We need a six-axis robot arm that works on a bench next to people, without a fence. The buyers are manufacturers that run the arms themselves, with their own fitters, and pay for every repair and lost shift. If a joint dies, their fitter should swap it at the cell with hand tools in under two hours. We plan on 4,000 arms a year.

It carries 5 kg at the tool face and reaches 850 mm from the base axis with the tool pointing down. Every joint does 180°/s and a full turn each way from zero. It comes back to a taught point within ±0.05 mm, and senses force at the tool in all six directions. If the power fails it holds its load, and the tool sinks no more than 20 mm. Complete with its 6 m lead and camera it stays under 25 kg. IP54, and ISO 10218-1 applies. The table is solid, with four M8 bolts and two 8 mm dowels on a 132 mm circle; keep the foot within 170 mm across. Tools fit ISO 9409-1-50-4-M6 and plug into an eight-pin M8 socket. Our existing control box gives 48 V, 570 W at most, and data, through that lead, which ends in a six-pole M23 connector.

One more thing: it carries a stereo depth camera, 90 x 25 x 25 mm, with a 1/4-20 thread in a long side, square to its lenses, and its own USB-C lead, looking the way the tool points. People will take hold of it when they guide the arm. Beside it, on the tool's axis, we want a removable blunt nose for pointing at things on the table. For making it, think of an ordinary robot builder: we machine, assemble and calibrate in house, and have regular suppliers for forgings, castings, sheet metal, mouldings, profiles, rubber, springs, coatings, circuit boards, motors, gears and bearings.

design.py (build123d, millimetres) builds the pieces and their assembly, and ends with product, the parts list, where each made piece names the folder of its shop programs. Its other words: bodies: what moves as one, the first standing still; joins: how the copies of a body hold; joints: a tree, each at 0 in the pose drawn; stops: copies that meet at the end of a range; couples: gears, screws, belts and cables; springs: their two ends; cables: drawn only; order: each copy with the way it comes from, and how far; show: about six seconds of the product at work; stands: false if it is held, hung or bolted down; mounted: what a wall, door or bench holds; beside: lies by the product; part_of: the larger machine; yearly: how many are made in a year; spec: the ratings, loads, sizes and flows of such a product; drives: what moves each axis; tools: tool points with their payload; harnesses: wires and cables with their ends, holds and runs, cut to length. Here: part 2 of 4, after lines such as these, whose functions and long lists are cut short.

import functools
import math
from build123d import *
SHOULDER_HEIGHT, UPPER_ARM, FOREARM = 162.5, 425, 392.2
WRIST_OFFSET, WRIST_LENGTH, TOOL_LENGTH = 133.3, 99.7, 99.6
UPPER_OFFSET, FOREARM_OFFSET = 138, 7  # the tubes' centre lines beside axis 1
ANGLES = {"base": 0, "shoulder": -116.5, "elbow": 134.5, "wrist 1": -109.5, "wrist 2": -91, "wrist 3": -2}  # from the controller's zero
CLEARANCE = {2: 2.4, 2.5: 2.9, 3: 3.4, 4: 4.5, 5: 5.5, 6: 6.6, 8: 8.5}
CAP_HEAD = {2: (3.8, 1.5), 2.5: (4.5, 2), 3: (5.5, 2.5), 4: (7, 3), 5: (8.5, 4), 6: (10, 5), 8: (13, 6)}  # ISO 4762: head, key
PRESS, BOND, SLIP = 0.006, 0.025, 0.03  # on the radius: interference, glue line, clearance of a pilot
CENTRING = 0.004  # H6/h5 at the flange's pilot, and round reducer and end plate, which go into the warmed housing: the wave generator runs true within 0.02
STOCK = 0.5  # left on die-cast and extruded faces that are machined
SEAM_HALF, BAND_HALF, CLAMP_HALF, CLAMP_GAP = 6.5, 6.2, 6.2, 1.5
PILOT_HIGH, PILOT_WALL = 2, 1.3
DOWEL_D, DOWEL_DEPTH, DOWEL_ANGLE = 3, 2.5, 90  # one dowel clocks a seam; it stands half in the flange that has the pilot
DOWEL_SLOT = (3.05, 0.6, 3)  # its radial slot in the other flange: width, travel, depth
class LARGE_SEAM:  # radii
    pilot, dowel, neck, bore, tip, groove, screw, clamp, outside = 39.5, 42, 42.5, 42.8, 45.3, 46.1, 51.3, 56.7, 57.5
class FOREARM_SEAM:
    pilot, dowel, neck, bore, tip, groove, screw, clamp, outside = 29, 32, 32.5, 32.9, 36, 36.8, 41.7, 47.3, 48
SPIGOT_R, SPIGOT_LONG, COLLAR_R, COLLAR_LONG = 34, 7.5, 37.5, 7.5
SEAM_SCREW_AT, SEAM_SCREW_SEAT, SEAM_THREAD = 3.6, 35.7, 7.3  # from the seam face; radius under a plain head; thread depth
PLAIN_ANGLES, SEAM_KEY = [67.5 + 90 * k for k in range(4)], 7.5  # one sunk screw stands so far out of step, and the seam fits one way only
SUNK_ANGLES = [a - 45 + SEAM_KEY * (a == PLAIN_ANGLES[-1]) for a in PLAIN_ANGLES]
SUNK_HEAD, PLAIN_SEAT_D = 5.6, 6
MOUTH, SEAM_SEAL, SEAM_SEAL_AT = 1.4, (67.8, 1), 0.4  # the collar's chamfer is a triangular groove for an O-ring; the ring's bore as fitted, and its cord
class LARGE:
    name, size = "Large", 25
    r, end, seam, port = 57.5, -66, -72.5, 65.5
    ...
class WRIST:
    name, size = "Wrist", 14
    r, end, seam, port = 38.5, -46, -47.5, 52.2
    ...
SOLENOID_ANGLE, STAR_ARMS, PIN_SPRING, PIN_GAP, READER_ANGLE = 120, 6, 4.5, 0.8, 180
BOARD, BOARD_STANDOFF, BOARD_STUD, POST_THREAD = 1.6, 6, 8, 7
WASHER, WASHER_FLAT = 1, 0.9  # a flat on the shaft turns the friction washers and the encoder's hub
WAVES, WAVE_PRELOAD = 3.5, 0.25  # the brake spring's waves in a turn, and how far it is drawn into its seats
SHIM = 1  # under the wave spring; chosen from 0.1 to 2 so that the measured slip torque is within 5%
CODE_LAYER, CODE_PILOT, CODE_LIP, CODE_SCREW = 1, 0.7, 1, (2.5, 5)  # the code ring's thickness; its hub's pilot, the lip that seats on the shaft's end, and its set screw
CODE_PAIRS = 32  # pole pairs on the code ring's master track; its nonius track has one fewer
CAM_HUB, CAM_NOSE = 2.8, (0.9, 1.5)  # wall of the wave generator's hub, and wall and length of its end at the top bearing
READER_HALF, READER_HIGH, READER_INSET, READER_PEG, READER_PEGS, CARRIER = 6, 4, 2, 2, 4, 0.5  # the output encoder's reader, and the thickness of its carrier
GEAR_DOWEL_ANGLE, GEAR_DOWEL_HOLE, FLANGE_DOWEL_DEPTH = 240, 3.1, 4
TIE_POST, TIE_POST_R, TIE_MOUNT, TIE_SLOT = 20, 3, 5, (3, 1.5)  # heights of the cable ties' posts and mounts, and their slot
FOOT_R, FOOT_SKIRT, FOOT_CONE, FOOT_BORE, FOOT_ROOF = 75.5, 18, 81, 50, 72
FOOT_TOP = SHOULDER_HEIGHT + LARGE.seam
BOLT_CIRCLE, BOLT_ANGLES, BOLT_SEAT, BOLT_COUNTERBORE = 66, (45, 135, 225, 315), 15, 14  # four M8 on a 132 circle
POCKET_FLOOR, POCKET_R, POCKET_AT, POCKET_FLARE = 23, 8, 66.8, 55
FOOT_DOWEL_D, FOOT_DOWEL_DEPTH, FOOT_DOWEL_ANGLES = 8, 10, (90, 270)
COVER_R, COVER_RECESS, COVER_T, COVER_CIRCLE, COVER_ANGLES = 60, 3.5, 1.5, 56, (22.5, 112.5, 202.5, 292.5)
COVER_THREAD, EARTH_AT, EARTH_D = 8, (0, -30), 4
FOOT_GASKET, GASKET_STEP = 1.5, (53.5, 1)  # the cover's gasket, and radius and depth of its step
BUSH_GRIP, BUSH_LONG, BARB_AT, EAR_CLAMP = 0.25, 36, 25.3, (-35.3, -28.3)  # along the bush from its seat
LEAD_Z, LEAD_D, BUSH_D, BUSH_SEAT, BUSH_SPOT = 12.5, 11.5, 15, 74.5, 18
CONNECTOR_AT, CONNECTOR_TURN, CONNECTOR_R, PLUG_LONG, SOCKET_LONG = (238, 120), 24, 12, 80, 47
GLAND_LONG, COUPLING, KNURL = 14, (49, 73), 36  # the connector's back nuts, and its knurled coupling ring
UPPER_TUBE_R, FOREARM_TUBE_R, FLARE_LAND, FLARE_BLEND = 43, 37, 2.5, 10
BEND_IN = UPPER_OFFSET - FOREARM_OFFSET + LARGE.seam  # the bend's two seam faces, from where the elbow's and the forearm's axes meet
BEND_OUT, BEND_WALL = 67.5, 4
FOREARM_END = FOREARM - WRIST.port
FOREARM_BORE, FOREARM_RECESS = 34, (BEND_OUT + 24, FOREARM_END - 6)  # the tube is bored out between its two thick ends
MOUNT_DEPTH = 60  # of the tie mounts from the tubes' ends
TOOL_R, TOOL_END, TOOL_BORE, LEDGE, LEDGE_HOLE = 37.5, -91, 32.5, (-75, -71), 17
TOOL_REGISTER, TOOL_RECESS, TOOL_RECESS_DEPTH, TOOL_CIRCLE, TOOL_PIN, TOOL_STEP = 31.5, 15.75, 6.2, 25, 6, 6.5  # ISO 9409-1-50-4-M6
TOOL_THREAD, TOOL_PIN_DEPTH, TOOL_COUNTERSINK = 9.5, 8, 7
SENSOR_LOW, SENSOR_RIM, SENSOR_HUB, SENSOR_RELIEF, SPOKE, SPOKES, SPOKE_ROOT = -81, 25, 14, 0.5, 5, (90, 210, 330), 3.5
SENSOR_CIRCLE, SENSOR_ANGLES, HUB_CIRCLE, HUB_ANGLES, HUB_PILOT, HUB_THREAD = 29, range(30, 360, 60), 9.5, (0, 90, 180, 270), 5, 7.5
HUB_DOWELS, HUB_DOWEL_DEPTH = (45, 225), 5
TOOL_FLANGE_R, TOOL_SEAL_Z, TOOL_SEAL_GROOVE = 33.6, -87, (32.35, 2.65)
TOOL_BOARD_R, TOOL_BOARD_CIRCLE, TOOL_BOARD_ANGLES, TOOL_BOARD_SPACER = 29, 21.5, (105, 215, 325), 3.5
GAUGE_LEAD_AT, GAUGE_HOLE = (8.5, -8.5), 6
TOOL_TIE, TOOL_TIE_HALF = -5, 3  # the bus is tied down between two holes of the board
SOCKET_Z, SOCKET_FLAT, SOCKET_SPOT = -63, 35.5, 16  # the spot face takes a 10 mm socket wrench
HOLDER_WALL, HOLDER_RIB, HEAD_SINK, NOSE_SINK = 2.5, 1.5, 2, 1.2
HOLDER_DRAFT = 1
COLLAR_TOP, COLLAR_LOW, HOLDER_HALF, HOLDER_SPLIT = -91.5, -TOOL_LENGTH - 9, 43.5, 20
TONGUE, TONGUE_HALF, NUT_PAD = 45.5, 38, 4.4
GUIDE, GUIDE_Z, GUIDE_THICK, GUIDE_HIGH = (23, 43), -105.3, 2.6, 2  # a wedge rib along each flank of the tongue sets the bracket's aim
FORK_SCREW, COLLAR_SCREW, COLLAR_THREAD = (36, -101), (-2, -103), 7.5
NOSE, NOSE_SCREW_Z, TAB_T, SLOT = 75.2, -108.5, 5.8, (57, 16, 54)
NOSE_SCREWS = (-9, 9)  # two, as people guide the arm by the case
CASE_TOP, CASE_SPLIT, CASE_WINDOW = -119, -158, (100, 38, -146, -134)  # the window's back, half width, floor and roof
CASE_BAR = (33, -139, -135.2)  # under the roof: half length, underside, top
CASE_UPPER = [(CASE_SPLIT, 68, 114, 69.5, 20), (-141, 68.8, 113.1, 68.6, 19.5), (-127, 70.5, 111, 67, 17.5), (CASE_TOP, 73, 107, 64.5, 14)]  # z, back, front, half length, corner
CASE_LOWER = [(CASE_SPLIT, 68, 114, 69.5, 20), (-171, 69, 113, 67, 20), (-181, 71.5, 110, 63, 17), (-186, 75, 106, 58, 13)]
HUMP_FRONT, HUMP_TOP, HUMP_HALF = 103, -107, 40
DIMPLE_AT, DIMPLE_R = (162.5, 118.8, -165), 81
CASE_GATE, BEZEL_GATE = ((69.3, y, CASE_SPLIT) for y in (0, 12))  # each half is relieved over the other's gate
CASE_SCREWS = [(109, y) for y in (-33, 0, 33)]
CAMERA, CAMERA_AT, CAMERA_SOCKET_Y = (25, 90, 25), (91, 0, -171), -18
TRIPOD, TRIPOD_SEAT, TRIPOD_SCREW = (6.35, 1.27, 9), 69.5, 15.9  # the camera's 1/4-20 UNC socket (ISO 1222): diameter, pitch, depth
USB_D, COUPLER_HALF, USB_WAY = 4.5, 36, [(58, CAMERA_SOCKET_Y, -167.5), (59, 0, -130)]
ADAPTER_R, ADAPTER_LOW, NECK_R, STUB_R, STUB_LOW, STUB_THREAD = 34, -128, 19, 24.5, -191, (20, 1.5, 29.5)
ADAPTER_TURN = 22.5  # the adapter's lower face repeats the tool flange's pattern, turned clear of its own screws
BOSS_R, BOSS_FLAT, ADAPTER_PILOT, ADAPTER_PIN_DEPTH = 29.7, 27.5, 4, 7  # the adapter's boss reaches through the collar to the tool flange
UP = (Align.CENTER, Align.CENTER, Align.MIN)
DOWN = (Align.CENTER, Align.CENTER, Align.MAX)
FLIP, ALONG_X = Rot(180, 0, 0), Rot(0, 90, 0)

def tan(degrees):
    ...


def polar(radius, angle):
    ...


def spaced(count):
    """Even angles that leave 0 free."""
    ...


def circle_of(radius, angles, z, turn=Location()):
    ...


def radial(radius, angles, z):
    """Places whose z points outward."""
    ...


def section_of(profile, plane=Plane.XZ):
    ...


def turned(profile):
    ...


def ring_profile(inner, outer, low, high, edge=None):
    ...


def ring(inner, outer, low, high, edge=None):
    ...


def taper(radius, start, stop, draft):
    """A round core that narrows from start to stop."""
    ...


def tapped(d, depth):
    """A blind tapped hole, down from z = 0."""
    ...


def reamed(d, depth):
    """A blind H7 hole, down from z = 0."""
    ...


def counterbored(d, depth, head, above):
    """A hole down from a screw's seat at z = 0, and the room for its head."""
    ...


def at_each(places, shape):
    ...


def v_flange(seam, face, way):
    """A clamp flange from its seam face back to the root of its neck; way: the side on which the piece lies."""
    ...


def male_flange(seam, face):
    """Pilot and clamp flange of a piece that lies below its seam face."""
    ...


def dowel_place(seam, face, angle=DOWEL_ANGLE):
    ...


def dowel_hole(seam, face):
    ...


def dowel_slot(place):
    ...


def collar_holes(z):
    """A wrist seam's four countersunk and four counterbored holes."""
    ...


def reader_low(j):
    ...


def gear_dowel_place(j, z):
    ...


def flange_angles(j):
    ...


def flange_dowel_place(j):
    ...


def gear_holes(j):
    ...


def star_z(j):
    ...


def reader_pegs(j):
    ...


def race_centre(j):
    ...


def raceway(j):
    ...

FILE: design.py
def make_bearing_outer_ring(j):
    """The crossed roller bearing's fixed ring, with the seat of its lip seal."""
    bore, seal, rim = j.ring_r + 0.4, j.gear_low + j.roller, j.gear_r - CENTRING
    with BuildPart() as outer:
        revolve(section_of([(j.ring_r + 3.5, j.gear_low), (rim, j.gear_low, 0.3), (rim, j.brim), (bore, j.brim), (bore, seal), (j.ring_r + 3.5, seal)]), Axis.Z)
        revolve(raceway(j), Axis.Z, mode=Mode.SUBTRACT)
        add(gear_holes(j), mode=Mode.SUBTRACT)
    return outer.part


def make_crossed_rollers(j):
    r, z = race_centre(j)
    with BuildPart() as rollers:
        add(Rot(0, 0, 180 / j.rollers) * ring(r - 0.15, r + 0.15, z - 0.5, z + 0.5))
        with Locations([Rot(0, 0, 360 / j.rollers * k) * Pos(r, 0, z) * Rot(0, 45 if k % 2 else -45, 0) for k in range(j.rollers)]):
            Cylinder(j.roller / 2, j.roller - 0.2)
    return rollers.part


def make_gear_seal(j):
    low, high, seat = j.gear_low, j.gear_low + j.roller, j.ring_r + 3.5
    return turned([(j.ring_r + 1, low), (seat, low), (seat, high), (seat - 1, high), (seat - 1, low + 1), (j.ring_r + 1.6, low + 1), (j.ring_r + 0.8, high - 0.4), (j.ring_r - 0.6, high - 0.8)])


def make_toothed_ring(j):
    """The rigid ring with 202 teeth, which is the bearing's inner ring and the output."""
    teeth_end, top = j.gear_low + 1, j.brim - 1.5
    with BuildPart() as toothed:
        revolve(section_of([(j.flange_pilot, j.gear_out, 0.3), (j.ring_r, j.gear_out, 0.3), (j.ring_r, top), (j.teeth_r + 1, top), (j.teeth_r + 1, teeth_end),
                            (j.teeth_r, teeth_end), (j.teeth_r, j.gear_out + 1.5), (j.flange_pilot, j.gear_out + 1.5)]), Axis.Z)
        revolve(raceway(j), Axis.Z, mode=Mode.SUBTRACT)
        add(at_each(circle_of(j.flange_circle, flange_angles(j), j.gear_out, FLIP), tapped(j.screw, 3 * j.screw - 0.5)), mode=Mode.SUBTRACT)
        add(flange_dowel_place(j) * FLIP * reamed(DOWEL_SLOT[0], FLANGE_DOWEL_DEPTH + 0.5), mode=Mode.SUBTRACT)
    return toothed.part


def make_flexspline(j):
    """The hat with 200 teeth, held by its brim."""
    bore, teeth, rim, web = j.teeth_r - 0.8, j.teeth_r - 0.05, j.gear_r - CENTRING, j.brim + 0.6
    with BuildPart() as hat:
        revolve(section_of([(bore, j.gear_out + 2), (teeth, j.gear_out + 2), (teeth, j.gear_low + 1), (bore + 0.5, j.gear_low + 2), (bore + 0.5, j.brim), (rim, j.brim),
                            (rim, j.gear_top), (j.ring_r + 3, j.gear_top), (j.ring_r + 2, web), (bore, web)]), Axis.Z)
        add(gear_holes(j), mode=Mode.SUBTRACT)
        add(gear_dowel_place(j, 0) * ring(0, GEAR_DOWEL_HOLE / 2, j.brim, j.gear_top), mode=Mode.SUBTRACT)
    return hat.part


def make_wave_generator(j):
    bore, low, high, outer = j.top_bearing[1] / 2, j.gear_out + 2, j.gear_low + 0.5, j.teeth_r - 0.85
    races, hub, nose, neck = [(0.76 * outer, 0), (0.76 * outer, 1), (0.94 * outer, 1), (0.94 * outer, 0), (outer, 0)], bore + CAM_HUB, bore + CAM_NOSE[0], j.top_bearing_z - CAM_NOSE[1]
    with BuildPart() as cam:
        revolve(section_of([(bore, low), *[(r, low + z) for r, z in races], *[(r, high - z) for r, z in races[::-1]], (hub, high), (hub, neck), (nose, neck),
                            (nose, j.top_bearing_z), (bore, j.top_bearing_z, 0.3)]), Axis.Z)
        with Locations((bore, 0, low)):
            Box(2 * j.keyway[1], j.key[0], j.top_bearing_z - low, align=UP, mode=Mode.SUBTRACT)
    return cam.part


def make_key(j):
    side, long = j.key
    with BuildPart() as key:
        with BuildSketch():
            SlotOverall(long, side)
        extrude(amount=side)
    return key.part


def make_ball_bearing(bearing, part):
    _, bore, outside, wide = bearing
    land = bore / 2 + 0.16 * (outside - bore)
    if part == "inner":
        return ring(bore / 2, land, 0, wide, 0.3)
    shield = outside / 2 - 0.16 * (outside - bore)
    return turned([(land + 0.05, 0.3), (shield, 0.3), (shield, 0), (outside / 2, 0, 0.3), (outside / 2, wide, 0.3), (shield, wide), (shield, wide - 0.3), (land + 0.05, wide - 0.3)])


def stator_slots(j):
    deep = j.stator_r - j.gap_r - 3.5
    with BuildPart() as slots:
        with BuildSketch(Plane.XY.offset(j.stack[0])):
            with PolarLocations(j.gap_r + 1 + deep / 2, 18):
                Rectangle(deep, j.gap_r / 5)
        extrude(amount=j.stack[1] - j.stack[0])
    return slots.part


def make_stator(j):
    with BuildPart() as stack:
        add(ring(j.gap_r, j.stator_r, *j.stack, 0.3))
        add(stator_slots(j), mode=Mode.SUBTRACT)
    return stack.part


def make_windings(j):
    low, high = j.stack
    with BuildPart() as copper:
        add(stator_slots(j))
        for face, end in ((low, low - j.overhang), (high, high + j.overhang)):
            revolve(section_of([(j.gap_r + 0.5, face), (j.stator_r - 2, face), (j.stator_r - 2, end, 0.4), (j.gap_r + 0.5, end, -1.5)]), Axis.Z)
    return copper.part


def make_rotor(j):
    with BuildPart() as rotor:
        add(ring(j.rotor_r, j.gap_r - 0.6, *j.stack, 0.3))
        with PolarLocations(j.gap_r - 0.6, 20, start_angle=9):  # the gaps between the magnets
            Box(3, 1, 40, mode=Mode.SUBTRACT)
    return rotor.part


def make_friction_washer(j):
    with BuildPart() as washer:
        with BuildSketch() as bore:
            Circle(j.brake_r + 0.05)
            split(bisect_by=Plane.YZ.offset(WASHER_FLAT - j.brake_r - 0.05), keep=Keep.TOP)
        Cylinder(j.washer_r, WASHER, align=UP)
        extrude(bore.sketch, WASHER, mode=Mode.SUBTRACT)
    return washer.part


def make_brake_shim(j):
    return ring(j.brake_r + 0.05, j.washer_r, 0, SHIM)


def make_wave_spring(j):
    layer, top = j.wave_sheet + 0.05, j.wave + 2 * WAVE_PRELOAD - j.wave_sheet
    pitch = (top - layer) / (j.wave_turns - 1)

    def underside(angle):
        trough, crest = max(0, (angle / 360 - 1) * pitch + layer), min(top, angle / 360 * pitch)
        return trough + (crest - trough) * (1 - math.cos(math.radians(WAVES * angle))) / 2 - WAVE_PRELOAD

    angles = list(range(0, 360 * j.wave_turns + 1, 12))
    edges = [Edge.make_spline([(*polar(r, a), underside(a)) for a in angles], parameters=angles) for r in (j.brake_r + 1, j.washer_r - 1)]
    with BuildPart() as spring:
        extrude(Face.make_surface_from_curves(*edges), amount=j.wave_sheet, dir=(0, 0, 1))
    return spring.part


def make_circlip(j):
    groove, thick, wide = j.circlip
    with BuildPart() as clip:
        with BuildSketch():
            with Locations((wide / 4, 0)):
                Circle(groove + 0.75 * wide)
            with Locations([(-groove - 1.6, y) for y in (-3, 3)]):
                Circle(2.2)
                Circle(1, mode=Mode.SUBTRACT)
            Circle(groove, mode=Mode.SUBTRACT)
            with Locations((-groove, 0)):
                Rectangle(12, 2, mode=Mode.SUBTRACT)
        extrude(amount=thick)
    return clip.part


def nose_long(j):
    """The solenoid's nose guides the pin down to just over the star."""
    return j.plate_z + j.plate_t - star_z(j) - j.star_t - PIN_GAP


def make_solenoid(j):
    """Tubular, screwed into the brake plate by its nose; z = 0 on the plate."""
    guide, chamber, nose = j.pin_r + 0.04, j.pin_r + 1.1, j.nose[0] / 2
    return turned([(guide, -nose_long(j)), (nose, -nose_long(j)), (nose, 0), (j.coil_r, 0), (j.coil_r, j.coil_high, 0.5), (0, j.coil_high), (0, 8 + j.stroke + PIN_SPRING), (1.7, 8 + j.stroke + PIN_SPRING),
                   (1.7, 8 + j.stroke), (chamber, 8 + j.stroke), (chamber, 3), (guide, 3)])


def make_brake_pin(j):
    """The solenoid's plunger, drawn pulled in; without power its spring drops it between the star's arms."""
    tip = -nose_long(j)
    return turned([(0, tip), (j.pin_r, tip, 0.3), (j.pin_r, 3 + j.stroke), (j.pin_r + 1, 3 + j.stroke), (j.pin_r + 1, 8 + j.stroke), (0, 8 + j.stroke)])


def make_pin_spring():
    return ring(1.25, 1.5, 0, PIN_SPRING)


def code_tracks(j):
    """Radii of the master track, under the chip's outer Hall row, and of the nonius track, under its inner one."""
    master = CODE_PAIRS * j.pole / math.pi
    return master, master - j.hall_rows


def make_code_ring(j):
    return ring(*j.code_ring, 0, CODE_LAYER)


def make_motor_reader(j):
    with BuildPart() as chip:
        Box(j.reader_size, j.reader_size, 0.9, align=DOWN)
    return chip.part


def make_output_track(j):
    return ring(j.ring_r + BOND, j.track_r, j.gear_out, j.gear_low - 1, 0.3)


def make_output_reader(j):
    with BuildPart() as reader:
        add(ring(j.track_r + 0.5, j.gear_r - READER_INSET, reader_low(j), j.gear_low - CARRIER))
        with Locations((j.gear_r, 0, j.gear_low)):
            Box(30, 2 * READER_HALF, 20, mode=Mode.INTERSECT)
        with Locations([(*at, j.gear_low - CARRIER) for at in reader_pegs(j)]):
            Cylinder(READER_PEG / 2 - 0.05, CARRIER - 0.1, align=UP)
    return reader.part


# ================================================================ foot, tubes and bend
def foot_profile():
    bore, shoulder, (step, deep) = LARGE_SEAM.pilot - PILOT_WALL, FOOT_TOP - SEAM_HALF, GASKET_STEP
    return [(COVER_R + 0.3, 0, 0.5), (FOOT_R, 0, 0.6), (FOOT_R, FOOT_SKIRT, -15), (LARGE.r, FOOT_CONE), (LARGE.r, shoulder, 0.3), *male_flange(LARGE_SEAM, FOOT_TOP)[::-1],
            (bore, FOOT_TOP + PILOT_HIGH), (bore, shoulder - 6), (FOOT_BORE - 5, shoulder - 6), (FOOT_BORE, FOOT_ROOF), (FOOT_BORE, COVER_RECESS + deep),
            (step, COVER_RECESS + deep), (step, COVER_RECESS), (COVER_R + 0.3, COVER_RECESS)]


def pocket_outline():
    """A bolt pocket: a wide vee with a round root, opening along +X."""
    apex = POCKET_AT - POCKET_R / math.sin(math.radians(POCKET_FLARE))
    wide = (FOOT_R + 5 - apex) * tan(POCKET_FLARE)
    return [(apex, 0, -POCKET_R), (FOOT_R + 5, -wide), (FOOT_R + 5, wide)]


def make_foot():
    with BuildPart() as foot:
        revolve(section_of(foot_profile()), Axis.Z)
        for angle in BOLT_ANGLES:
            extrude(section_of(pocket_outline(), Plane.XY.offset(POCKET_FLOOR).rotated((0, 0, angle))), FOOT_TOP, mode=Mode.SUBTRACT)
        add(at_each(circle_of(BOLT_CIRCLE, BOLT_ANGLES, BOLT_SEAT), counterbored(CLEARANCE[8], BOLT_SEAT, BOLT_COUNTERBORE, 10)), mode=Mode.SUBTRACT)
        add(Pos(BUSH_SEAT, 0, LEAD_Z) * ALONG_X * counterbored(BUSH_D, 30, BUSH_SPOT, 5), mode=Mode.SUBTRACT)
        add(at_each(circle_of(BOLT_CIRCLE, FOOT_DOWEL_ANGLES, 0, FLIP), reamed(FOOT_DOWEL_D, FOOT_DOWEL_DEPTH)), mode=Mode.SUBTRACT)
        add(at_each(circle_of(COVER_CIRCLE, COVER_ANGLES, COVER_RECESS, FLIP), tapped(3, COVER_THREAD)), mode=Mode.SUBTRACT)
        add(dowel_hole(LARGE_SEAM, FOOT_TOP), mode=Mode.SUBTRACT)
    return foot.part


def make_foot_cover():
    with BuildPart() as cover:
        with BuildSketch():
            Circle(COVER_R)
            with Locations([polar(COVER_CIRCLE, angle) for angle in COVER_ANGLES]):
                Circle(CLEARANCE[3] / 2, mode=Mode.SUBTRACT)
            with Locations(EARTH_AT):
                Circle(EARTH_D / 2, mode=Mode.SUBTRACT)
        extrude(amount=COVER_T)
    return cover.part


def make_foot_gasket():
    return ring(FOOT_BORE + 0.2, GASKET_STEP[0] - 0.2, 0, FOOT_GASKET)


def flared_end(seam, face, way, tube_r):
    shoulder, floor = face + way * SEAM_HALF, face + way * (PILOT_HIGH + 1)
    return [(seam.pilot - STOCK, floor), (seam.pilot, floor), (seam.pilot, face, 0.4), *v_flange(seam, face, way), (seam.outside, shoulder, 0.3), (seam.outside, shoulder + way * FLARE_LAND, -2),
            (tube_r, shoulder + way * (FLARE_LAND + seam.outside - tube_r), -FLARE_BLEND)]


def upper_tube_profile():
    return flared_end(LARGE_SEAM, LARGE.port, 1, UPPER_TUBE_R) + flared_end(LARGE_SEAM, UPPER_ARM - LARGE.port, -1, UPPER_TUBE_R)[::-1]


def upper_slot_places():
    """The tube fits with either end at the shoulder."""
    return [dowel_place(LARGE_SEAM, LARGE.port), dowel_place(LARGE_SEAM, UPPER_ARM - LARGE.port, -DOWEL_ANGLE)]


def make_upper_tube():
    with BuildPart() as tube:
        revolve(section_of(upper_tube_profile()), Axis.Z)
        add([dowel_slot(place) for place in upper_slot_places()], mode=Mode.SUBTRACT)
    return tube.part


def forearm_tube_profile():
    """The flare at the elbow, and at the other end the spigot onto which wrist 1 is screwed"""
    tip, spigot, bore, (start, stop) = FOREARM_END + SPIGOT_LONG, SPIGOT_R - SLIP, FOREARM_SEAM.pilot - STOCK, FOREARM_RECESS
    return [*flared_end(FOREARM_SEAM, BEND_OUT, 1, FOREARM_TUBE_R), (FOREARM_TUBE_R, FOREARM_END, 0.3), (spigot, FOREARM_END), (spigot, tip, 0.6), (bore, tip, 0.6),
            (bore, stop), (FOREARM_BORE, stop), (FOREARM_BORE, start), (bore, start)]


def forearm_screw_places():
    return radial(SPIGOT_R, [180 - angle for angle in SUNK_ANGLES + PLAIN_ANGLES], FOREARM_END + SEAM_SCREW_AT)


def make_forearm_tube():
    with BuildPart() as tube:
        revolve(section_of(forearm_tube_profile()), Axis.Z)
        add(dowel_slot(dowel_place(FOREARM_SEAM, BEND_OUT)), mode=Mode.SUBTRACT)
        add(at_each(forearm_screw_places(), tapped(3, SEAM_THREAD)), mode=Mode.SUBTRACT)
    return tube.part


def bend_body(inset):
    """Round sections fanned through a right angle, from the elbow's diameter down to the forearm's."""
    x, z, wide, narrow = BEND_OUT - SEAM_HALF, BEND_IN - SEAM_HALF, LARGE_SEAM.outside, FOREARM_SEAM.outside
    with BuildPart() as body:
        for angle in range(0, 91, 15):
            c, s = polar(1, angle)
            inner, outer = Vector(x - (x - wide) * c, 0, z - (z - narrow) * s), Vector(x - (x + wide) * c, 0, z - (z + narrow) * s)
            with BuildSketch(Plane((inner + outer) / 2, x_dir=inner - outer, z_dir=(inner - outer).cross(Vector(0, 1, 0)))):
                Circle((inner - outer).length / 2 - inset)
        loft()
    return body.part


def bend_room():
    with BuildPart() as room:
        add(bend_body(BEND_WALL))
        split(bisect_by=Plane.XY.offset(BEND_IN - SEAM_HALF - BEND_WALL), keep=Keep.BOTTOM)
        split(bisect_by=Plane.YZ.offset(BEND_OUT - SEAM_HALF - BEND_WALL), keep=Keep.BOTTOM)
        add(ring(0, LARGE_SEAM.pilot - PILOT_WALL, BEND_IN - 15, BEND_IN + 25))
        add(ALONG_X * ring(0, FOREARM_SEAM.pilot - PILOT_WALL, BEND_OUT - 15, BEND_OUT + 25))
    return room.part


def make_elbow_bend():
    with BuildPart() as bend:
        add(bend_body(0))
        for turn, seam, face in ((Location(), LARGE_SEAM, BEND_IN), (ALONG_X, FOREARM_SEAM, BEND_OUT)):
            add(turn * turned([(0, face + PILOT_HIGH), *male_flange(seam, face), (0, face - SEAM_HALF)]))
            add(turn * dowel_hole(seam, face), mode=Mode.SUBTRACT)
        add(bend_room(), mode=Mode.SUBTRACT)
    return bend.part


# ================================================================ tool mount
def tool_body_profile():
    step = WRIST.seam - SPIGOT_LONG - 0.5
    return [(SPIGOT_R, TOOL_END, 0.8), (TOOL_R, TOOL_END, 1), (TOOL_R, WRIST.seam, 0.3), (SPIGOT_R, WRIST.seam, MOUTH), (SPIGOT_R, step), (TOOL_BORE, step), (TOOL_BORE, LEDGE[1]),
            (LEDGE_HOLE, LEDGE[1], 0.3), (LEDGE_HOLE, LEDGE[0] + 1), (SENSOR_RIM, LEDGE[0] + 1), (SENSOR_RIM, LEDGE[0]), (SPIGOT_R, LEDGE[0])]


def make_tool_body():
    with BuildPart() as body:
        revolve(section_of(tool_body_profile()), Axis.Z)
        add(collar_holes(WRIST.seam - SEAM_SCREW_AT), mode=Mode.SUBTRACT)
        add(at_each(circle_of(SENSOR_CIRCLE, SENSOR_ANGLES, 0), ring(0, CLEARANCE[3] / 2, *LEDGE)), mode=Mode.SUBTRACT)
        add(at_each(circle_of(TOOL_BOARD_CIRCLE, TOOL_BOARD_ANGLES, LEDGE[1]), tapped(2.5, 5)), mode=Mode.SUBTRACT)
        with Locations(Pos(SOCKET_FLAT, 0, SOCKET_Z) * ALONG_X):
            Cylinder(SOCKET_SPOT / 2, 5, align=UP, mode=Mode.SUBTRACT)
            Hole(4, 6)
    return body.part


def sensor_profile():
    return ring_profile(HUB_PILOT, SPIGOT_R - SLIP, SENSOR_LOW, LEDGE[0], 0.5)


def sensor_windows():
    with BuildSketch() as windows:
        Circle(SENSOR_RIM)
        Circle(SENSOR_HUB, mode=Mode.SUBTRACT)
        with Locations([Rot(0, 0, angle) * Pos(SENSOR_RIM, 0) for angle in SPOKES]):
            Rectangle(2 * SENSOR_HUB, SPOKE, mode=Mode.SUBTRACT)
        fillet([v for v in windows.vertices() if abs(v.Y) > 0.01], SPOKE_ROOT)
    return windows.sketch


def make_force_sensor():
    """Hub and rim joined by three gauged spokes"""
    with BuildPart() as sensor:
        revolve(section_of(sensor_profile()), Axis.Z)
        extrude(Pos(0, 0, SENSOR_LOW) * sensor_windows(), 10, mode=Mode.SUBTRACT)
        add(at_each(circle_of(SENSOR_CIRCLE, SENSOR_ANGLES, LEDGE[0]), tapped(3, 8)), mode=Mode.SUBTRACT)
        add(at_each(circle_of(HUB_CIRCLE, HUB_ANGLES, 0), ring(0, CLEARANCE[4] / 2, SENSOR_LOW, LEDGE[0])), mode=Mode.SUBTRACT)
        add(at_each(circle_of(HUB_CIRCLE, HUB_DOWELS, 0), ring(0, DOWEL_D / 2, SENSOR_LOW, LEDGE[0])), mode=Mode.SUBTRACT)
    return sensor.part


def make_gauge_foil():
    """Six full bridges on one foil"""
    with BuildPart() as foil:
        with BuildSketch(Plane.XY.offset(LEDGE[0])):
            Circle(SENSOR_HUB)
            with Locations([Rot(0, 0, angle) * Pos(18, 0) for angle in SPOKES]):
                Rectangle(12, SPOKE - 1)
            Circle(HUB_CIRCLE, mode=Mode.SUBTRACT)
            with Locations([polar(HUB_CIRCLE, angle) for angle in HUB_ANGLES]):
                Circle(3.7, mode=Mode.SUBTRACT)
        extrude(amount=0.3)
    return foil.part


def tool_flange_profile():
    face, back, (groove, wide) = -TOOL_LENGTH, SENSOR_LOW - SENSOR_RELIEF, TOOL_SEAL_GROOVE
    register, pilot = TOOL_REGISTER - PRESS, HUB_PILOT - SLIP
    return [(0, face + TOOL_RECESS_DEPTH), (TOOL_RECESS, face + TOOL_RECESS_DEPTH), (TOOL_RECESS, face, 0.5), (register, face, 0.6), (register, face + TOOL_STEP),
            (TOOL_FLANGE_R, face + TOOL_STEP, 0.5), (TOOL_FLANGE_R, TOOL_SEAL_Z - wide / 2), (groove, TOOL_SEAL_Z - wide / 2), (groove, TOOL_SEAL_Z + wide / 2),
            (TOOL_FLANGE_R, TOOL_SEAL_Z + wide / 2), (TOOL_FLANGE_R, back, 0.5), (SENSOR_HUB, back), (SENSOR_HUB, SENSOR_LOW), (pilot, SENSOR_LOW), (pilot, SENSOR_LOW + 3, 0.4), (0, SENSOR_LOW + 3)]


def tool_hole_places(face=-TOOL_LENGTH, turn=0):
    """The pin's hole, and the four threads."""
    return circle_of(TOOL_CIRCLE, [angle + turn for angle in (0, *BOLT_ANGLES)], face, FLIP)


def make_tool_flange():
    pin, *screws = tool_hole_places()
    with BuildPart() as flange:
        revolve(section_of(tool_flange_profile()), Axis.Z)
        add(at_each(screws, tapped(6, TOOL_THREAD)), mode=Mode.SUBTRACT)
        add(pin * reamed(TOOL_PIN, TOOL_PIN_DEPTH), mode=Mode.SUBTRACT)
        add(at_each([pin, *screws], taper(TOOL_COUNTERSINK / 2, 0, -1, 45)), mode=Mode.SUBTRACT)
        add(at_each(circle_of(HUB_CIRCLE, HUB_ANGLES, SENSOR_LOW), tapped(4, HUB_THREAD)), mode=Mode.SUBTRACT)
        add(at_each(circle_of(HUB_CIRCLE, HUB_DOWELS, SENSOR_LOW), reamed(DOWEL_D, HUB_DOWEL_DEPTH)), mode=Mode.SUBTRACT)
    return flange.part


def make_tool_board():
    with BuildPart() as board:
        with BuildSketch():
            Circle(TOOL_BOARD_R)
            with Locations([polar(TOOL_BOARD_CIRCLE, angle) for angle in TOOL_BOARD_ANGLES]):
                Circle(1.35, mode=Mode.SUBTRACT)
            with Locations(GAUGE_LEAD_AT):
                Circle(GAUGE_HOLE / 2, mode=Mode.SUBTRACT)
            with Locations([(TOOL_TIE, side * TOOL_TIE_HALF) for side in (-1, 1)]):
                Circle(TIE_SLOT[0] / 2, mode=Mode.SUBTRACT)
        extrude(amount=BOARD)
    return board.part


def make_board_spacer():
    return ring(1.35, 2.5, 0, TOOL_BOARD_SPACER)


def make_o_ring(bore, cord):
    with BuildPart() as seal:
        Torus((bore + cord) / 2, cord / 2)
    return seal.part


def make_tool_socket():
    """M8, eight poles (IEC 61076-2-104)."""
    with BuildPart() as socket:
        with BuildSketch():
            RegularPolygon(5, 6, major_radius=False)
        extrude(amount=2.5)
        add(ring(0, 4, -4, 9.5, 0.4))
        add(ring(0, 2.9, 4, 10), mode=Mode.SUBTRACT)
        add(at_each([Location(), *circle_of(1.9, spaced(7), 0)], ring(0, 0.3, 4, 8)))
    return socket.part


# ================================================================ camera holder and tool
def sideways(x, z, half):
    """Two places at y = -half and half, whose z points outward."""
    return [Pos(x, side * half, z) * Rot(-90 * side, 0, 0) for side in (-1, 1)]


def inward(at, half):
    """The nuts' places behind the flanks, with two flats upright."""
    return [place * FLIP * Rot(0, 0, 90) for place in sideways(*at, half)]


def lean(z):
    """How far the holder's walls have drawn in at a height."""
    return (z - CASE_TOP) * tan(HOLDER_DRAFT)


def rib_cuts(places, long, thick, root, crest):
    """Ribs or bosses, thinnest at their crest."""
    with BuildPart() as ribs:
        for place in places:
            with BuildSketch(Plane.XY.offset(crest)):
                with Locations(place):
                    RectangleRounded(long, thick, 0.4 * min(long, thick))
            extrude(amount=root - crest, taper=-HOLDER_DRAFT)
    return ribs.part


def nut_cheeks(place, z, long=7):
    """Two ribs that keep an M4 nut from turning."""
    return rib_cuts([place * Pos(0, side * 4.4) for side in (-1, 1)], long, 1.2, COLLAR_TOP, z - 4)


def tongue(grow):
    with BuildPart() as block:
        with BuildSketch(Plane.XY.offset(CASE_TOP)):
            RectangleRounded(TONGUE + grow, 2 * (TONGUE_HALF + grow), max(2 + grow, 1), align=(Align.MIN, Align.CENTER))
        extrude(amount=COLLAR_TOP - CASE_TOP, taper=HOLDER_DRAFT)
    return block.part


def guide_ribs(back, front):
    with BuildPart() as ribs:
        for side in (-1, 1):
            for x in (back, front):
                less = 2 * (x - GUIDE[0]) * tan(HOLDER_DRAFT)
                with BuildSketch(Plane.YZ.offset(x)):
                    with Locations((side * TONGUE_HALF, GUIDE_Z)):
                        Rectangle(2 * GUIDE_HIGH - less, GUIDE_THICK - less)
            loft(ruled=True)
    return ribs.part


def adapter_boss(grow, start, stop, draft):
    """The boss's outline with its two flats, narrowing from start to stop."""
    with BuildPart() as boss:
        add(taper(BOSS_R + grow, start, stop, draft))
        wide, narrow = BOSS_FLAT + grow, BOSS_FLAT + grow - abs(stop - start) * tan(draft)
        extrude(section_of([(-wide, start), (wide, start), (narrow, stop), (-narrow, stop)], Plane.YZ), 40, both=True, mode=Mode.INTERSECT)
    return boss.part


def collar_outside():
    end, step, seat = HOLDER_SPLIT, TOOL_STEP - TOOL_LENGTH - 0.4, TOOL_REGISTER + 0.1
    with BuildPart() as collar:
        with BuildSketch(Plane.XY.offset(CASE_TOP)):
            with Locations((TONGUE / 2, 0)):
                SlotCenterToCenter(TONGUE, 2 * HOLDER_HALF)
        extrude(amount=COLLAR_TOP - CASE_TOP, taper=HOLDER_DRAFT)
        fillet(collar.faces().sort_by(Axis.Z)[-1].edges(), 2)
        split(bisect_by=Plane((end, 0, CASE_TOP), z_dir=(1, 0, tan(HOLDER_DRAFT))), keep=Keep.BOTTOM)
        add([tongue(0), guide_ribs(*GUIDE)])
        split(bisect_by=Plane.XY.offset(COLLAR_LOW))
        revolve(section_of([(0, -TOOL_LENGTH), (seat, -TOOL_LENGTH), (seat + 0.1, step, 0.5), (SPIGOT_R, step), (SPIGOT_R + 0.1, COLLAR_TOP), (0, COLLAR_TOP)]), Axis.Z, mode=Mode.SUBTRACT)
    return collar.part

def collar_room():
    """What is cored out from below"""
    top, floor, low = COLLAR_TOP - HOLDER_WALL - 1, -TOOL_LENGTH - HOLDER_WALL, COLLAR_LOW - 1
    with BuildPart() as room:
        add([taper(HOLDER_HALF - HOLDER_WALL, CASE_TOP, top, HOLDER_DRAFT), tongue(-HOLDER_WALL)])
        add(ring(0, 2 * HOLDER_HALF, low, top), mode=Mode.INTERSECT)
        add(taper(TOOL_REGISTER + HOLDER_WALL + 0.3, floor, top, -2 * HOLDER_DRAFT), mode=Mode.SUBTRACT)
        add(adapter_boss(HOLDER_WALL, low, floor, -HOLDER_DRAFT), mode=Mode.SUBTRACT)
        add(rib_cuts([Rot(0, 0, a) * Pos(36, 0) for a in (-135, -60, -20, 20, 60, 135, 180)], 40, HOLDER_RIB, top, low), mode=Mode.SUBTRACT)
        add(rib_cuts([Pos(COLLAR_SCREW[0] + x, 0) * Rot(0, 0, 90) for x in (-4, 4)], 100, HOLDER_RIB, top, low), mode=Mode.SUBTRACT)
        add(rib_cuts([Pos(COLLAR_SCREW[0], side * HOLDER_HALF) for side in (-1, 1)], 14, 2 * NUT_PAD, top, low), mode=Mode.SUBTRACT)
        add(rib_cuts([Pos(FORK_SCREW[0], side * TONGUE_HALF) for side in (-1, 1)], 15, 2 * NUT_PAD, top, low), mode=Mode.SUBTRACT)
        add([nut_cheeks(Pos(FORK_SCREW[0], side * (TONGUE_HALF - NUT_PAD)) * Rot(0, 0, 90), FORK_SCREW[1]) for side in (-1, 1)], mode=Mode.SUBTRACT)
        add(adapter_boss(0.15, low, -TOOL_LENGTH, 0.6))
    return room.part


def pin_hole(d, depth, head):
    """A hole down from a screw's seat at z = 0, with the room for its head, as a side core leaves them."""
    return turned([(0, 50), (head / 2 + 1, 50), (head / 2, 0), (d / 2, 0), (d / 2, -depth), (0, -depth)])


def flank_holes():
    return (at_each(sideways(*FORK_SCREW, TONGUE_HALF), pin_hole(CLEARANCE[4], 5.5, 6))
            + at_each(sideways(*COLLAR_SCREW, HOLDER_HALF - HEAD_SINK), pin_hole(CLEARANCE[3], HOLDER_HALF - HEAD_SINK - BOSS_FLAT, 6)))


def make_camera_collar():
    """It sits on the tool flange's register, on the adapter's shoulder, and is screwed to the flats of the adapter's boss."""
    with BuildPart() as collar:
        add(collar_outside())
        add(collar_room(), mode=Mode.SUBTRACT)
        add(flank_holes(), mode=Mode.SUBTRACT)
    return collar.part


def bracket_underside():
    return [(-20, COLLAR_LOW), (38, COLLAR_LOW, -30), (62, CASE_TOP, -15), (120, CASE_TOP)]


def bracket_block(inset):
    """The bracket's flanks and sloping top, a little too long at both ends."""
    back, front, low = HOLDER_SPLIT - 5, NOSE + 4, CASE_TOP - 1
    plan = [(back, HOLDER_HALF - inset), (48, HOLDER_HALF - inset, -50), (front, 30 - inset)]
    with BuildPart() as block:
        extrude(section_of([(x, -y, *r) for x, y, *r in plan] + plan[::-1], Plane.XY.offset(low)), 40, taper=HOLDER_DRAFT)
        extrude(section_of([(back, low), (front, low), (front, -104 - inset), (50, COLLAR_TOP - inset, -70), (back, COLLAR_TOP - inset)]), 50, both=True, mode=Mode.INTERSECT)
        fillet([e for e in block.edges() if abs(e.center().Y) > 25 and min((e @ 0).Z, (e @ 1).Z) > CASE_TOP], 1 if inset else 2)
    return block.part


def lead_slot(grow):
    with BuildPart() as slot:
        with BuildSketch(Plane.XY.offset(CASE_TOP - 1)):
            with Locations((SLOT[0], 0)):
                SlotOverall(SLOT[2] + 2 * grow - 1, SLOT[1] + 2 * grow - 1, rotation=90)
        extrude(amount=30, taper=-HOLDER_DRAFT)
    return slot.part


def between_faces(back, front, front_leans=1):
    """A slab across the holder, with drafted faces."""
    low, high = CASE_TOP - 20, COLLAR_TOP + 1
    with BuildPart() as slab:
        extrude(section_of([(back + lean(low), low), (front + front_leans * lean(low), low), (front + front_leans * lean(high), high), (back + lean(high), high)]), 50, both=True)
    return slab.part


def bracket_outside():
    with BuildPart() as bracket:
        add(bracket_block(0))
        add(between_faces(HOLDER_SPLIT, NOSE), mode=Mode.INTERSECT)
        extrude(section_of([*bracket_underside(), (120, 0), (-20, 0)]), 50, both=True, mode=Mode.INTERSECT)
        add(lead_slot(0), mode=Mode.SUBTRACT)
    return bracket.part


def bracket_room():
    """The fork's gap, and what is cored out from below"""
    with BuildPart() as room:
        add(bracket_block(HOLDER_WALL))
        add(between_faces(TONGUE + HOLDER_WALL, NOSE - HOLDER_WALL, -1), mode=Mode.INTERSECT)
        add(lead_slot(HOLDER_WALL), mode=Mode.SUBTRACT)
        add([nut_cheeks(Pos(NOSE - HOLDER_WALL, y), NOSE_SCREW_Z, 14) for y in NOSE_SCREWS], mode=Mode.SUBTRACT)
        add(tongue(0.05))
    return room.part


def nose_places(x):
    return [Pos(NOSE + x, y, NOSE_SCREW_Z) * ALONG_X for y in NOSE_SCREWS]


def bracket_holes():
    return [*at_each(sideways(*FORK_SCREW, HOLDER_HALF - HEAD_SINK), pin_hole(CLEARANCE[4], 4.5, 8)), *at_each(nose_places(0.3), pin_hole(CLEARANCE[4], 4, 6))]


def guide_grooves():
    return guide_ribs(HOLDER_SPLIT - 25, GUIDE[1] + 0.5)


def make_camera_bracket():
    with BuildPart() as bracket:
        add(bracket_outside())
        add(bracket_room(), mode=Mode.SUBTRACT)
        add([*bracket_holes(), guide_grooves()], mode=Mode.SUBTRACT)
    return bracket.part


def case_body(rows, inset=0):
    """Half the camera's case, with a finger dimple in each front corner and a thumb bulge between them; inset: the room in it."""
    deep, (x, y, level) = rows[-1][0] - CASE_SPLIT, DIMPLE_AT
    with BuildPart() as body:
        for z, back, front, half, corner in rows:
            with BuildSketch(Plane.XY.offset(z - (z - CASE_SPLIT) * inset / abs(deep))):
                with Locations(((back + front) / 2, 0)):
                    RectangleRounded(front - back - 2 * inset, 2 * (half - inset), corner - inset)
        loft()
        if inset:
            add([Pos(x, side * y) * taper(DIMPLE_R + 1.8, CASE_SPLIT, CASE_SPLIT + deep, -HOLDER_DRAFT) for side in (-1, 1)], mode=Mode.SUBTRACT)
            add(rib_cuts([Pos(at + 3, across) for at, across in CASE_SCREWS], 11.5, 5.5, CASE_SPLIT + deep, CASE_SPLIT), mode=Mode.SUBTRACT)
        else:
            with Locations([(x, side * y, level) for side in (-1, 1)]):
                Sphere(DIMPLE_R, mode=Mode.SUBTRACT)
            with Locations(Pos(rows[0][2] - 16.5, 0, CASE_SPLIT) * Rot(0, 0, 180)):
                Sphere(18)
            split(bisect_by=Plane.XY.offset(CASE_SPLIT), keep=Keep.TOP if deep > 0 else Keep.BOTTOM)
    return body.part


def case_window(grow):
    """The recess in the case's front, drafted both upward and forward."""
    back, half, floor, _ = CASE_WINDOW
    with BuildPart() as window:
        for side in (-1, 1):
            across = Plane((back, side * (half + grow), floor), x_dir=(1, side * tan(HOLDER_DRAFT), 0), z_dir=(side * tan(HOLDER_DRAFT), -1, side * tan(HOLDER_DRAFT)))
            with BuildSketch(across):
                Polygon((-grow, -grow), (25, -grow - 0.4), (25, 45), (-grow - 0.8, 45), align=None)
        loft(ruled=True)
    return window.part


def case_hump(inset):
    roof, front, top, half = CASE_WINDOW[3], HUMP_FRONT - inset, HUMP_TOP - inset, HUMP_HALF - inset
    with BuildPart() as hump:
        extrude(section_of([(NOSE - 2, roof - 0.5), (front, roof), (front - 0.4, top, inset - 20), (NOSE - 2, top)]), half, both=True)
        fillet([e for e in hump.edges() if abs(e.center().Y) > half - 1 and e.center().X > NOSE and e.center().Z > roof + 0.1], 11 - inset)
        with BuildSketch(Plane.YZ.offset(NOSE - 2)):  # the scoop that leads to the screw
            with Locations((0, HUMP_TOP + 2)):
                Ellipse(24 + inset, 10 + inset)
        extrude(amount=40, mode=Mode.SUBTRACT)
        add(between_faces(NOSE + inset, 120), mode=Mode.INTERSECT)
    return hump.part


def case_outside():
    with BuildPart() as tab:
        with BuildSketch(Plane.YZ.offset(NOSE - 2)):
            with Locations((0, NOSE_SCREW_Z - 4)):
                Ellipse(28, 14)
        extrude(amount=10)
        add(between_faces(NOSE, NOSE + TAB_T + 0.2, -1), mode=Mode.INTERSECT)
    half, low, high = CASE_BAR
    with BuildPart() as bar:
        with BuildSketch(Plane.YZ.offset(CASE_WINDOW[0] - 1)):
            with Locations((0, (low + high) / 2)):
                RectangleRounded(2 * half, high - low, 1)
        extrude(amount=HUMP_FRONT - CASE_WINDOW[0] + 1, taper=2 * HOLDER_DRAFT)
    with BuildPart() as case:
        add(case_body(CASE_UPPER))
        add(case_window(0), mode=Mode.SUBTRACT)
        add([case_hump(0), tab.part, bar.part])
    return case.part


def case_room():
    with BuildPart() as room:
        add([case_body(CASE_UPPER, HOLDER_WALL), case_hump(HOLDER_WALL)])
        add(case_window(HOLDER_WALL), mode=Mode.SUBTRACT)
        add(Pos(BEZEL_GATE) * taper(4, 0, 0.3, 20))
        add(rib_cuts([Pos(CAMERA_AT[0], y) for y in (-17, 17)], 60, 1, HUMP_TOP, CASE_SPLIT), mode=Mode.SUBTRACT)  # they press on the camera's pad
        add([Pos(x, y) * taper(CLEARANCE[2] / 2 + 0.15, CASE_SPLIT, CASE_WINDOW[2], 0.5) for x, y in CASE_SCREWS])
    return room.part


def case_holes():
    return at_each(nose_places(TAB_T - NOSE_SINK), pin_hole(CLEARANCE[4], TAB_T, 8))


def make_camera_case():
    with BuildPart() as case:
        add(case_outside())
        add(case_room(), mode=Mode.SUBTRACT)
        add(case_holes(), mode=Mode.SUBTRACT)
    return case.part


def bezel_room():
    """The camera's nest between ribs, its window, and the inserts' holes"""
    x, floor, low = CAMERA_AT[0], CAMERA_AT[2] - CAMERA[2] / 2, CASE_LOWER[-1][0]
    with BuildPart() as room:
        add(case_body(CASE_LOWER, HOLDER_WALL))
        add(rib_cuts([Pos(x, -30), Pos(x, 30), Pos(x, 0) * Rot(0, 0, 90)], 150, HOLDER_RIB - 0.3, low, floor + 9), mode=Mode.SUBTRACT)
        for margin, start in ((0.3, floor), (-4, low)):
            with BuildSketch(Plane.XY.offset(start)):
                with Locations((x, 0)):
                    SlotOverall(CAMERA[1] + margin, CAMERA[0] + margin, rotation=90)
            extrude(amount=12, taper=-HOLDER_DRAFT)
        seats = rib_cuts([Pos(TRIPOD_SEAT, y) for y in (-6.5, 6.5)], 24, HOLDER_RIB - 0.3, low, CASE_SPLIT - 4)  # the tripod screw draws the camera against them
        add(seats.split(Plane((x - CAMERA[0] / 2, 0, floor), z_dir=(1, 0, tan(0.6))), Keep.BOTTOM), mode=Mode.SUBTRACT)
        add([Pos(*at, CASE_SPLIT) * taper(1.5, 0, -16, 0.6) for at in CASE_SCREWS])
        add(Pos(CASE_GATE) * taper(4, 0, -0.3, 20))
    return room.part


def tripod_place(x):
    return Pos(x, 0, CAMERA_AT[2]) * ALONG_X * FLIP


def bezel_holes():
    """The ways of the USB plug and of the tripod screw"""
    with BuildPart() as hole:
        with BuildSketch(Plane.YZ.offset(CASE_LOWER[0][1] + 6)):
            with Locations((CAMERA_SOCKET_Y, CAMERA_AT[2])):
                RectangleRounded(16, 10, 3)
        extrude(amount=-30, taper=-2 * HOLDER_DRAFT)
    return [hole.part, tripod_place(TRIPOD_SEAT) * pin_hole(CLEARANCE[6], 4, 12.5)]


def make_camera_bezel():
    with BuildPart() as bezel:
        add(case_body(CASE_LOWER))
        add(bezel_room(), mode=Mode.SUBTRACT)
        add(bezel_holes(), mode=Mode.SUBTRACT)
    return bezel.part


def make_camera():
    with BuildPart() as camera:
        with BuildSketch():
            SlotOverall(CAMERA[1], CAMERA[0], rotation=90)
        extrude(amount=CAMERA[2] / 2, both=True)
        with Locations([(0, y, -CAMERA[2] / 2) for y in (-32, -17, 11, 33)]):
            Cylinder(4.5, 1.5, mode=Mode.SUBTRACT)
        with BuildSketch(Plane.YZ.offset(-CAMERA[0] / 2)):  # USB-C socket, between its springs
            with Locations((CAMERA_SOCKET_Y, 0)):
                SlotOverall(8.22, 2.37)
        extrude(amount=6.5, mode=Mode.SUBTRACT)
        with Locations(Pos(-CAMERA[0] / 2, 0) * ALONG_X):
            Cylinder(TRIPOD[0] / 2, TRIPOD[2], align=UP, mode=Mode.SUBTRACT)
    return camera.part


def make_camera_pad():
    with BuildPart() as pad:
        Box(18, 60, 0.8, align=UP)
    return pad.part


def adapter_profile():
    """Face and pilot mate with ISO 9409-1-50-4-M6, and the lower end repeats it."""
    thread, face, pilot = STUB_THREAD[0] / 2, -TOOL_LENGTH, TOOL_RECESS - SLIP
    register, step, floor = TOOL_REGISTER - PRESS, ADAPTER_LOW + TOOL_STEP, ADAPTER_LOW + TOOL_RECESS_DEPTH
    return [(thread, floor), (TOOL_RECESS, floor), (TOOL_RECESS, ADAPTER_LOW, 0.5), (register, ADAPTER_LOW, 0.6), (register, step), (ADAPTER_R, step, 0.5), (ADAPTER_R, COLLAR_LOW, 0.5), (BOSS_R, COLLAR_LOW), (BOSS_R, face, 0.3), (pilot, face),
            (pilot, face + ADAPTER_PILOT, 0.5), (thread, face + ADAPTER_PILOT)]


def adapter_seat():
    return COLLAR_LOW - 8.5


def make_tool_adapter():
    pin, *screws = tool_hole_places(ADAPTER_LOW, 180 + ADAPTER_TURN)
    with BuildPart() as adapter:
        revolve(section_of(adapter_profile()), Axis.Z)
        add(at_each(circle_of(TOOL_CIRCLE, BOLT_ANGLES, adapter_seat(), FLIP), counterbored(CLEARANCE[6], 20, 10.5, 15)), mode=Mode.SUBTRACT)
        add(Pos(-TOOL_CIRCLE, 0, -TOOL_LENGTH) * reamed(TOOL_PIN, ADAPTER_PIN_DEPTH), mode=Mode.SUBTRACT)
        add(at_each(screws, tapped(6, TOOL_THREAD)), mode=Mode.SUBTRACT)
        add(pin * reamed(TOOL_PIN, TOOL_PIN_DEPTH), mode=Mode.SUBTRACT)
        add(at_each([pin, *screws], taper(TOOL_COUNTERSINK / 2, 0, -1, 45)), mode=Mode.SUBTRACT)
        with Locations([(0, side * (BOSS_FLAT + 5), COLLAR_LOW) for side in (-1, 1)]):
            Box(2 * BOSS_R, 10, 20, align=UP, mode=Mode.SUBTRACT)
        add(at_each(sideways(*COLLAR_SCREW, BOSS_FLAT), tapped(3, COLLAR_THREAD)), mode=Mode.SUBTRACT)
    return adapter.part


def stub_profile():
    thread, pitch, long = STUB_THREAD[0] / 2, *STUB_THREAD[1:]
    relief = ADAPTER_LOW + 3.15
    return [(0, STUB_LOW + 37), (STUB_R - 4, STUB_LOW + 37), (STUB_R - 4, STUB_LOW, 0.5), (STUB_R, STUB_LOW, -2), (STUB_R, -147, -6), (NECK_R, -140), (NECK_R, ADAPTER_LOW, 0.5),
            (thread - 0.8 * pitch, ADAPTER_LOW), (thread - 0.8 * pitch, relief), (thread, relief), (thread, ADAPTER_LOW + long, 1), (0, ADAPTER_LOW + long)]


def make_tool_stub():
    return turned(stub_profile())


# ================================================================ cable fittings
def make_lead_bush():
    """Squeezed in the foot's wall, with a barb behind it and a tail for the ear clamp."""
    bore, shank, head = LEAD_D / 2, BUSH_D / 2 + BUSH_GRIP, BUSH_SPOT / 2 - 0.3
    return turned([(bore, -BUSH_LONG), (shank, -BUSH_LONG, 0.6), (shank, EAR_CLAMP[1]), (shank + 0.5, -BARB_AT), (shank, -BARB_AT), (shank, 0), (head, 0), (head, 3.5, -1.5), (bore, 3.5)])


def make_ear_clamp():
    """Pinched shut on the bush's tail, it grips the lead"""
    bore = BUSH_D / 2 - BUSH_GRIP
    with BuildPart() as clamp:
        with BuildSketch(Plane.XY.offset(EAR_CLAMP[0])):
            Circle(bore + 0.6)
            with Locations((-bore - 1.8, 0)):
                RectangleRounded(3.2, 6, 1)
                RectangleRounded(2, 4.8, 0.4, mode=Mode.SUBTRACT)
            Circle(bore, mode=Mode.SUBTRACT)
        extrude(amount=EAR_CLAMP[1] - EAR_CLAMP[0])
    return clamp.part


def connector_shell(long, grooves):
    cuts = [point for z in grooves for point in ((CONNECTOR_R, z - 1.5), (CONNECTOR_R - 1, z - 1), (CONNECTOR_R - 1, z + 1), (CONNECTOR_R, z + 1.5))]
    return turned([(0, 0), (CONNECTOR_R, 0, 1.5), *cuts, (CONNECTOR_R, long, 0.8), (0, long)])


def make_lead_plug():
    with BuildPart() as plug:
        add(connector_shell(PLUG_LONG, (GLAND_LONG, *COUPLING)))
        with BuildSketch(Plane.XY.offset(COUPLING[0])):
            with PolarLocations(CONNECTOR_R, KNURL, start_angle=180 / KNURL):
                RegularPolygon(0.6, 4)
        extrude(amount=COUPLING[1] - COUPLING[0], mode=Mode.SUBTRACT)
    return plug.part


def make_supply_socket():
    return connector_shell(SOCKET_LONG, (GLAND_LONG,))


def tie_slot(top):
    """A cable tie's way across, under a bridge that lies along X."""
    with BuildPart() as slot:
        with Locations((0, 0, top - 1.2)):
            Box(TIE_SLOT[0], 20, TIE_SLOT[1], align=DOWN)
    return slot.part


def make_tie_post():
    with BuildPart() as post:
        Cylinder(TIE_POST_R, TIE_POST, align=UP)
        Cylinder(1.5, 8, align=UP, mode=Mode.SUBTRACT)
        add(tie_slot(TIE_POST), mode=Mode.SUBTRACT)
    return post.part


def make_tie_mount():
    """Its sole is drawn as it lies in a tube"""
    with BuildPart() as mount:
        Box(15, 8, TIE_MOUNT, align=UP)
        with Locations(Pos(0, 0, FOREARM_BORE) * ALONG_X):
            Cylinder(FOREARM_BORE, 20, rotation=(0, 0, 180), mode=Mode.INTERSECT)
        add(tie_slot(TIE_MOUNT), mode=Mode.SUBTRACT)
    return mount.part


def make_ferrite():
    ribs = [corner for z in (-5, 0, 5) for corner in ((8.5, z - 0.8), (8, z), (8.5, z + 0.8))]
    return turned([(USB_D / 2, -12.5), (8.5, -12.5, -2.5), *ribs, (8.5, 12.5, -2.5), (USB_D / 2, 12.5)])


def make_usb_coupler():
    """A USB-A plug in the socket of an extension lead."""
    with BuildPart() as coupler:
        for z, wide, thick in ((-COUPLER_HALF, 7, 7), (-20, 12, 8), (-16, 17, 9), (0, 18, 9), (3, 24, 13), (20, 24, 13), (26, 11, 9), (COUPLER_HALF, 8, 7)):
            with BuildSketch(Plane.XY.offset(z)):
                RectangleRounded(wide, thick, 3)
        loft(ruled=True)
    return coupler.part


def make_usb_plug():
    """An angled USB-C plug"""
    with BuildPart() as plug:
        with BuildSketch():
            SlotOverall(8.25, 2.4, rotation=90)
        extrude(amount=6.5)
        with BuildSketch():
            RectangleRounded(7, 12, 2.5)
        extrude(amount=-24)
    return plug.part


# ================================================================ fasteners
def socket_screw(head, d, long, key, top):
    """head: its outline from the shank up; the shank points down."""
    with BuildPart() as screw:
        revolve(section_of([(0, -long), (d / 2, -long, 0.1 * d), *head, (0, top)]), Axis.Z)
        with BuildSketch(Plane.XY.offset(top)):
            RegularPolygon(key / 2, 6, major_radius=False)
        extrude(amount=-0.55 * key, mode=Mode.SUBTRACT)
    return screw.part


def make_cap_screw(d, long):
    head, key = CAP_HEAD[d]
    return socket_screw([(d / 2, 0), (head / 2, 0), (head / 2, d, 0.1 * d)], d, long, key, d)


def make_mounting_bolt():
    return make_cap_screw(8, BOLT_SEAT)  # M8 x 30, drawn down to the table's face, without the 15 that go into the table


def make_button_screw(long, d=3):
    return socket_screw([(r * d, z * d) for r, z in ((0.5, 0), (0.95, 0), (0.95, 0.13), (0.73, 0.4), (0.43, 0.55))], d, long, (d + 1) / 2, 0.55 * d)


def make_sunk_screw(long):
    return socket_screw([(1.5, 1.5 - SUNK_HEAD / 2), (SUNK_HEAD / 2, 0)], 3, long, 2, 0)


def make_set_screw(d, long):
    return socket_screw([(d / 2, 0)], d, long, 0.52 * d, 0)


def make_standoff(high, stud=6):
    with BuildPart() as standoff:
        with BuildSketch():
            RegularPolygon(2.75, 6, major_radius=False, rotation=30)
        extrude(amount=high)
        Cylinder(1.5, stud, align=DOWN)
        add(ring(0, 1.5, high - min(high - 0.8, 8), high), mode=Mode.SUBTRACT)
    return standoff.part


def make_dowel(d, long):
    return ring(0, d / 2, 0, long, 0.1 * d)


def make_insert(d, long):
    return ring(d / 2, d / 2 + 0.5, -long, 0)


def make_earth_stud():
    return ring(0, 2, 0, 10)


def make_nut(d):
    with BuildPart() as nut:
        with BuildSketch():
            RegularPolygon(CAP_HEAD[d][0] / 2, 6, major_radius=False)
            Circle(d / 2, mode=Mode.SUBTRACT)
        extrude(amount=0.8 * d)
    return nut.part


# ================================================================ where the joints stand
# HOUSINGS[k] is the frame of joint k's housing, OUTPUTS[k] the same frame turned with its output.
BASE_OUT = Pos(0, 0, SHOULDER_HEIGHT)
BASE = BASE_OUT * Rot(0, 0, ANGLES["base"])
SHOULDER_OUT = BASE * Pos(UPPER_OFFSET, 0, 0) * ALONG_X
SHOULDER = SHOULDER_OUT * Rot(0, 0, 270 + ANGLES["shoulder"])
ELBOW = SHOULDER * Pos(UPPER_ARM, 0, 0) * Rot(0, 0, 180)
ELBOW_OUT = ELBOW * Rot(0, 0, ANGLES["elbow"] - 180)
BEND = ELBOW_OUT * Pos(0, 0, FOREARM_OFFSET - UPPER_OFFSET)
WRIST_1 = BEND * Pos(FOREARM, 0, 0) * Rot(0, 180, 0)
WRIST_1_OUT = WRIST_1 * Rot(0, 0, 90 - ANGLES["wrist 1"])
WRIST_2 = WRIST_1_OUT * Pos(0, 0, FOREARM_OFFSET - WRIST_OFFSET) * Rot(0, -90, 0)
WRIST_2_OUT = WRIST_2 * Rot(0, 0, -180 - ANGLES["wrist 2"])
WRIST_3 = WRIST_2_OUT * Pos(0, 0, -WRIST_LENGTH) * Rot(0, -90, 0)
TOOL = WRIST_3 * Rot(0, 0, -ANGLES["wrist 3"])
HOLDER = TOOL * Rot(0, 0, 180)
HOUSINGS = [BASE, SHOULDER, ELBOW, WRIST_1, WRIST_2, WRIST_3]
OUTPUTS = [BASE_OUT, SHOULDER_OUT, ELBOW_OUT, WRIST_1_OUT, WRIST_2_OUT, TOOL]
SIZES = [LARGE] * 3 + [WRIST] * 3
CLAMPED = [BASE_OUT * Pos(0, 0, LARGE.seam), *(frame * ALONG_X * Pos(0, 0, LARGE.port) for frame in HOUSINGS[:3]), ELBOW_OUT * Pos(0, 0, LARGE.seam)]
FOREARM_CLAMPED = BEND * ALONG_X * Pos(0, 0, BEND_OUT)
SEAMS = [*((frame, LARGE_SEAM) for frame in CLAMPED), (FOREARM_CLAMPED, FOREARM_SEAM)]
SCREWED = [WRIST_1 * ALONG_X * Pos(0, 0, WRIST.port), *(frame * Pos(0, 0, WRIST.seam) for frame in OUTPUTS[3:])]
MOUNTS = [frame * ALONG_X * radial(bore, [angle], z)[0] * FLIP for frame, bore, angle, z in (  # two tie mounts in each tube
    (SHOULDER, LARGE_SEAM.pilot - STOCK, 0, LARGE.port + MOUNT_DEPTH), (SHOULDER, LARGE_SEAM.pilot - STOCK, 0, UPPER_ARM - LARGE.port - MOUNT_DEPTH),
    (BEND, FOREARM_BORE, 0, BEND_OUT + MOUNT_DEPTH), (BEND, FOREARM_BORE, 180, FOREARM_END - MOUNT_DEPTH))]
TIED_PORTS = [0, 4, 5]  # the joints whose port sits on a neighbour's output
HALVES = [Location(), Rot(0, 0, 180)]
BUSH = Pos(BUSH_SEAT, 0, LEAD_Z) * ALONG_X
CONNECTOR = Pos(*CONNECTOR_AT, CONNECTOR_R) * Rot(0, 0, CONNECTOR_TURN) * ALONG_X
FERRITES, COUPLER = [HOLDER * Pos(57, 17, -83) * Rot(-25, -18, 0), Pos(130, 306, 291) * Rot(-153, 0, 0)], Pos(130, 263, 397) * Rot(-172, 0, 0)


def copies(frames, piece, places=(Location(),)):
    return [frame * place * piece for frame in frames for place in places]


def housed(j, piece, *places):
    return copies([frame for frame, size in zip(HOUSINGS, SIZES) if size is j], piece, places or [Location()])


def driven(j, piece, *places):
    return copies([frame for frame, size in zip(OUTPUTS, SIZES) if size is j], piece, places or [Location()])


def lift(z):
    return Pos(0, 0, z)


def solenoid_place(j):
    return Pos(*polar(j.pin_at, SOLENOID_ANGLE), j.plate_z + j.plate_t)


def reader_at(j):
    return polar(j.reader_r, READER_ANGLE)


def posts(j, z, high=None):
    return [Rot(0, 0, angle) * Pos(j.post_r, 0, z) for angle in j.posts if high in (None, j.posts[angle])]
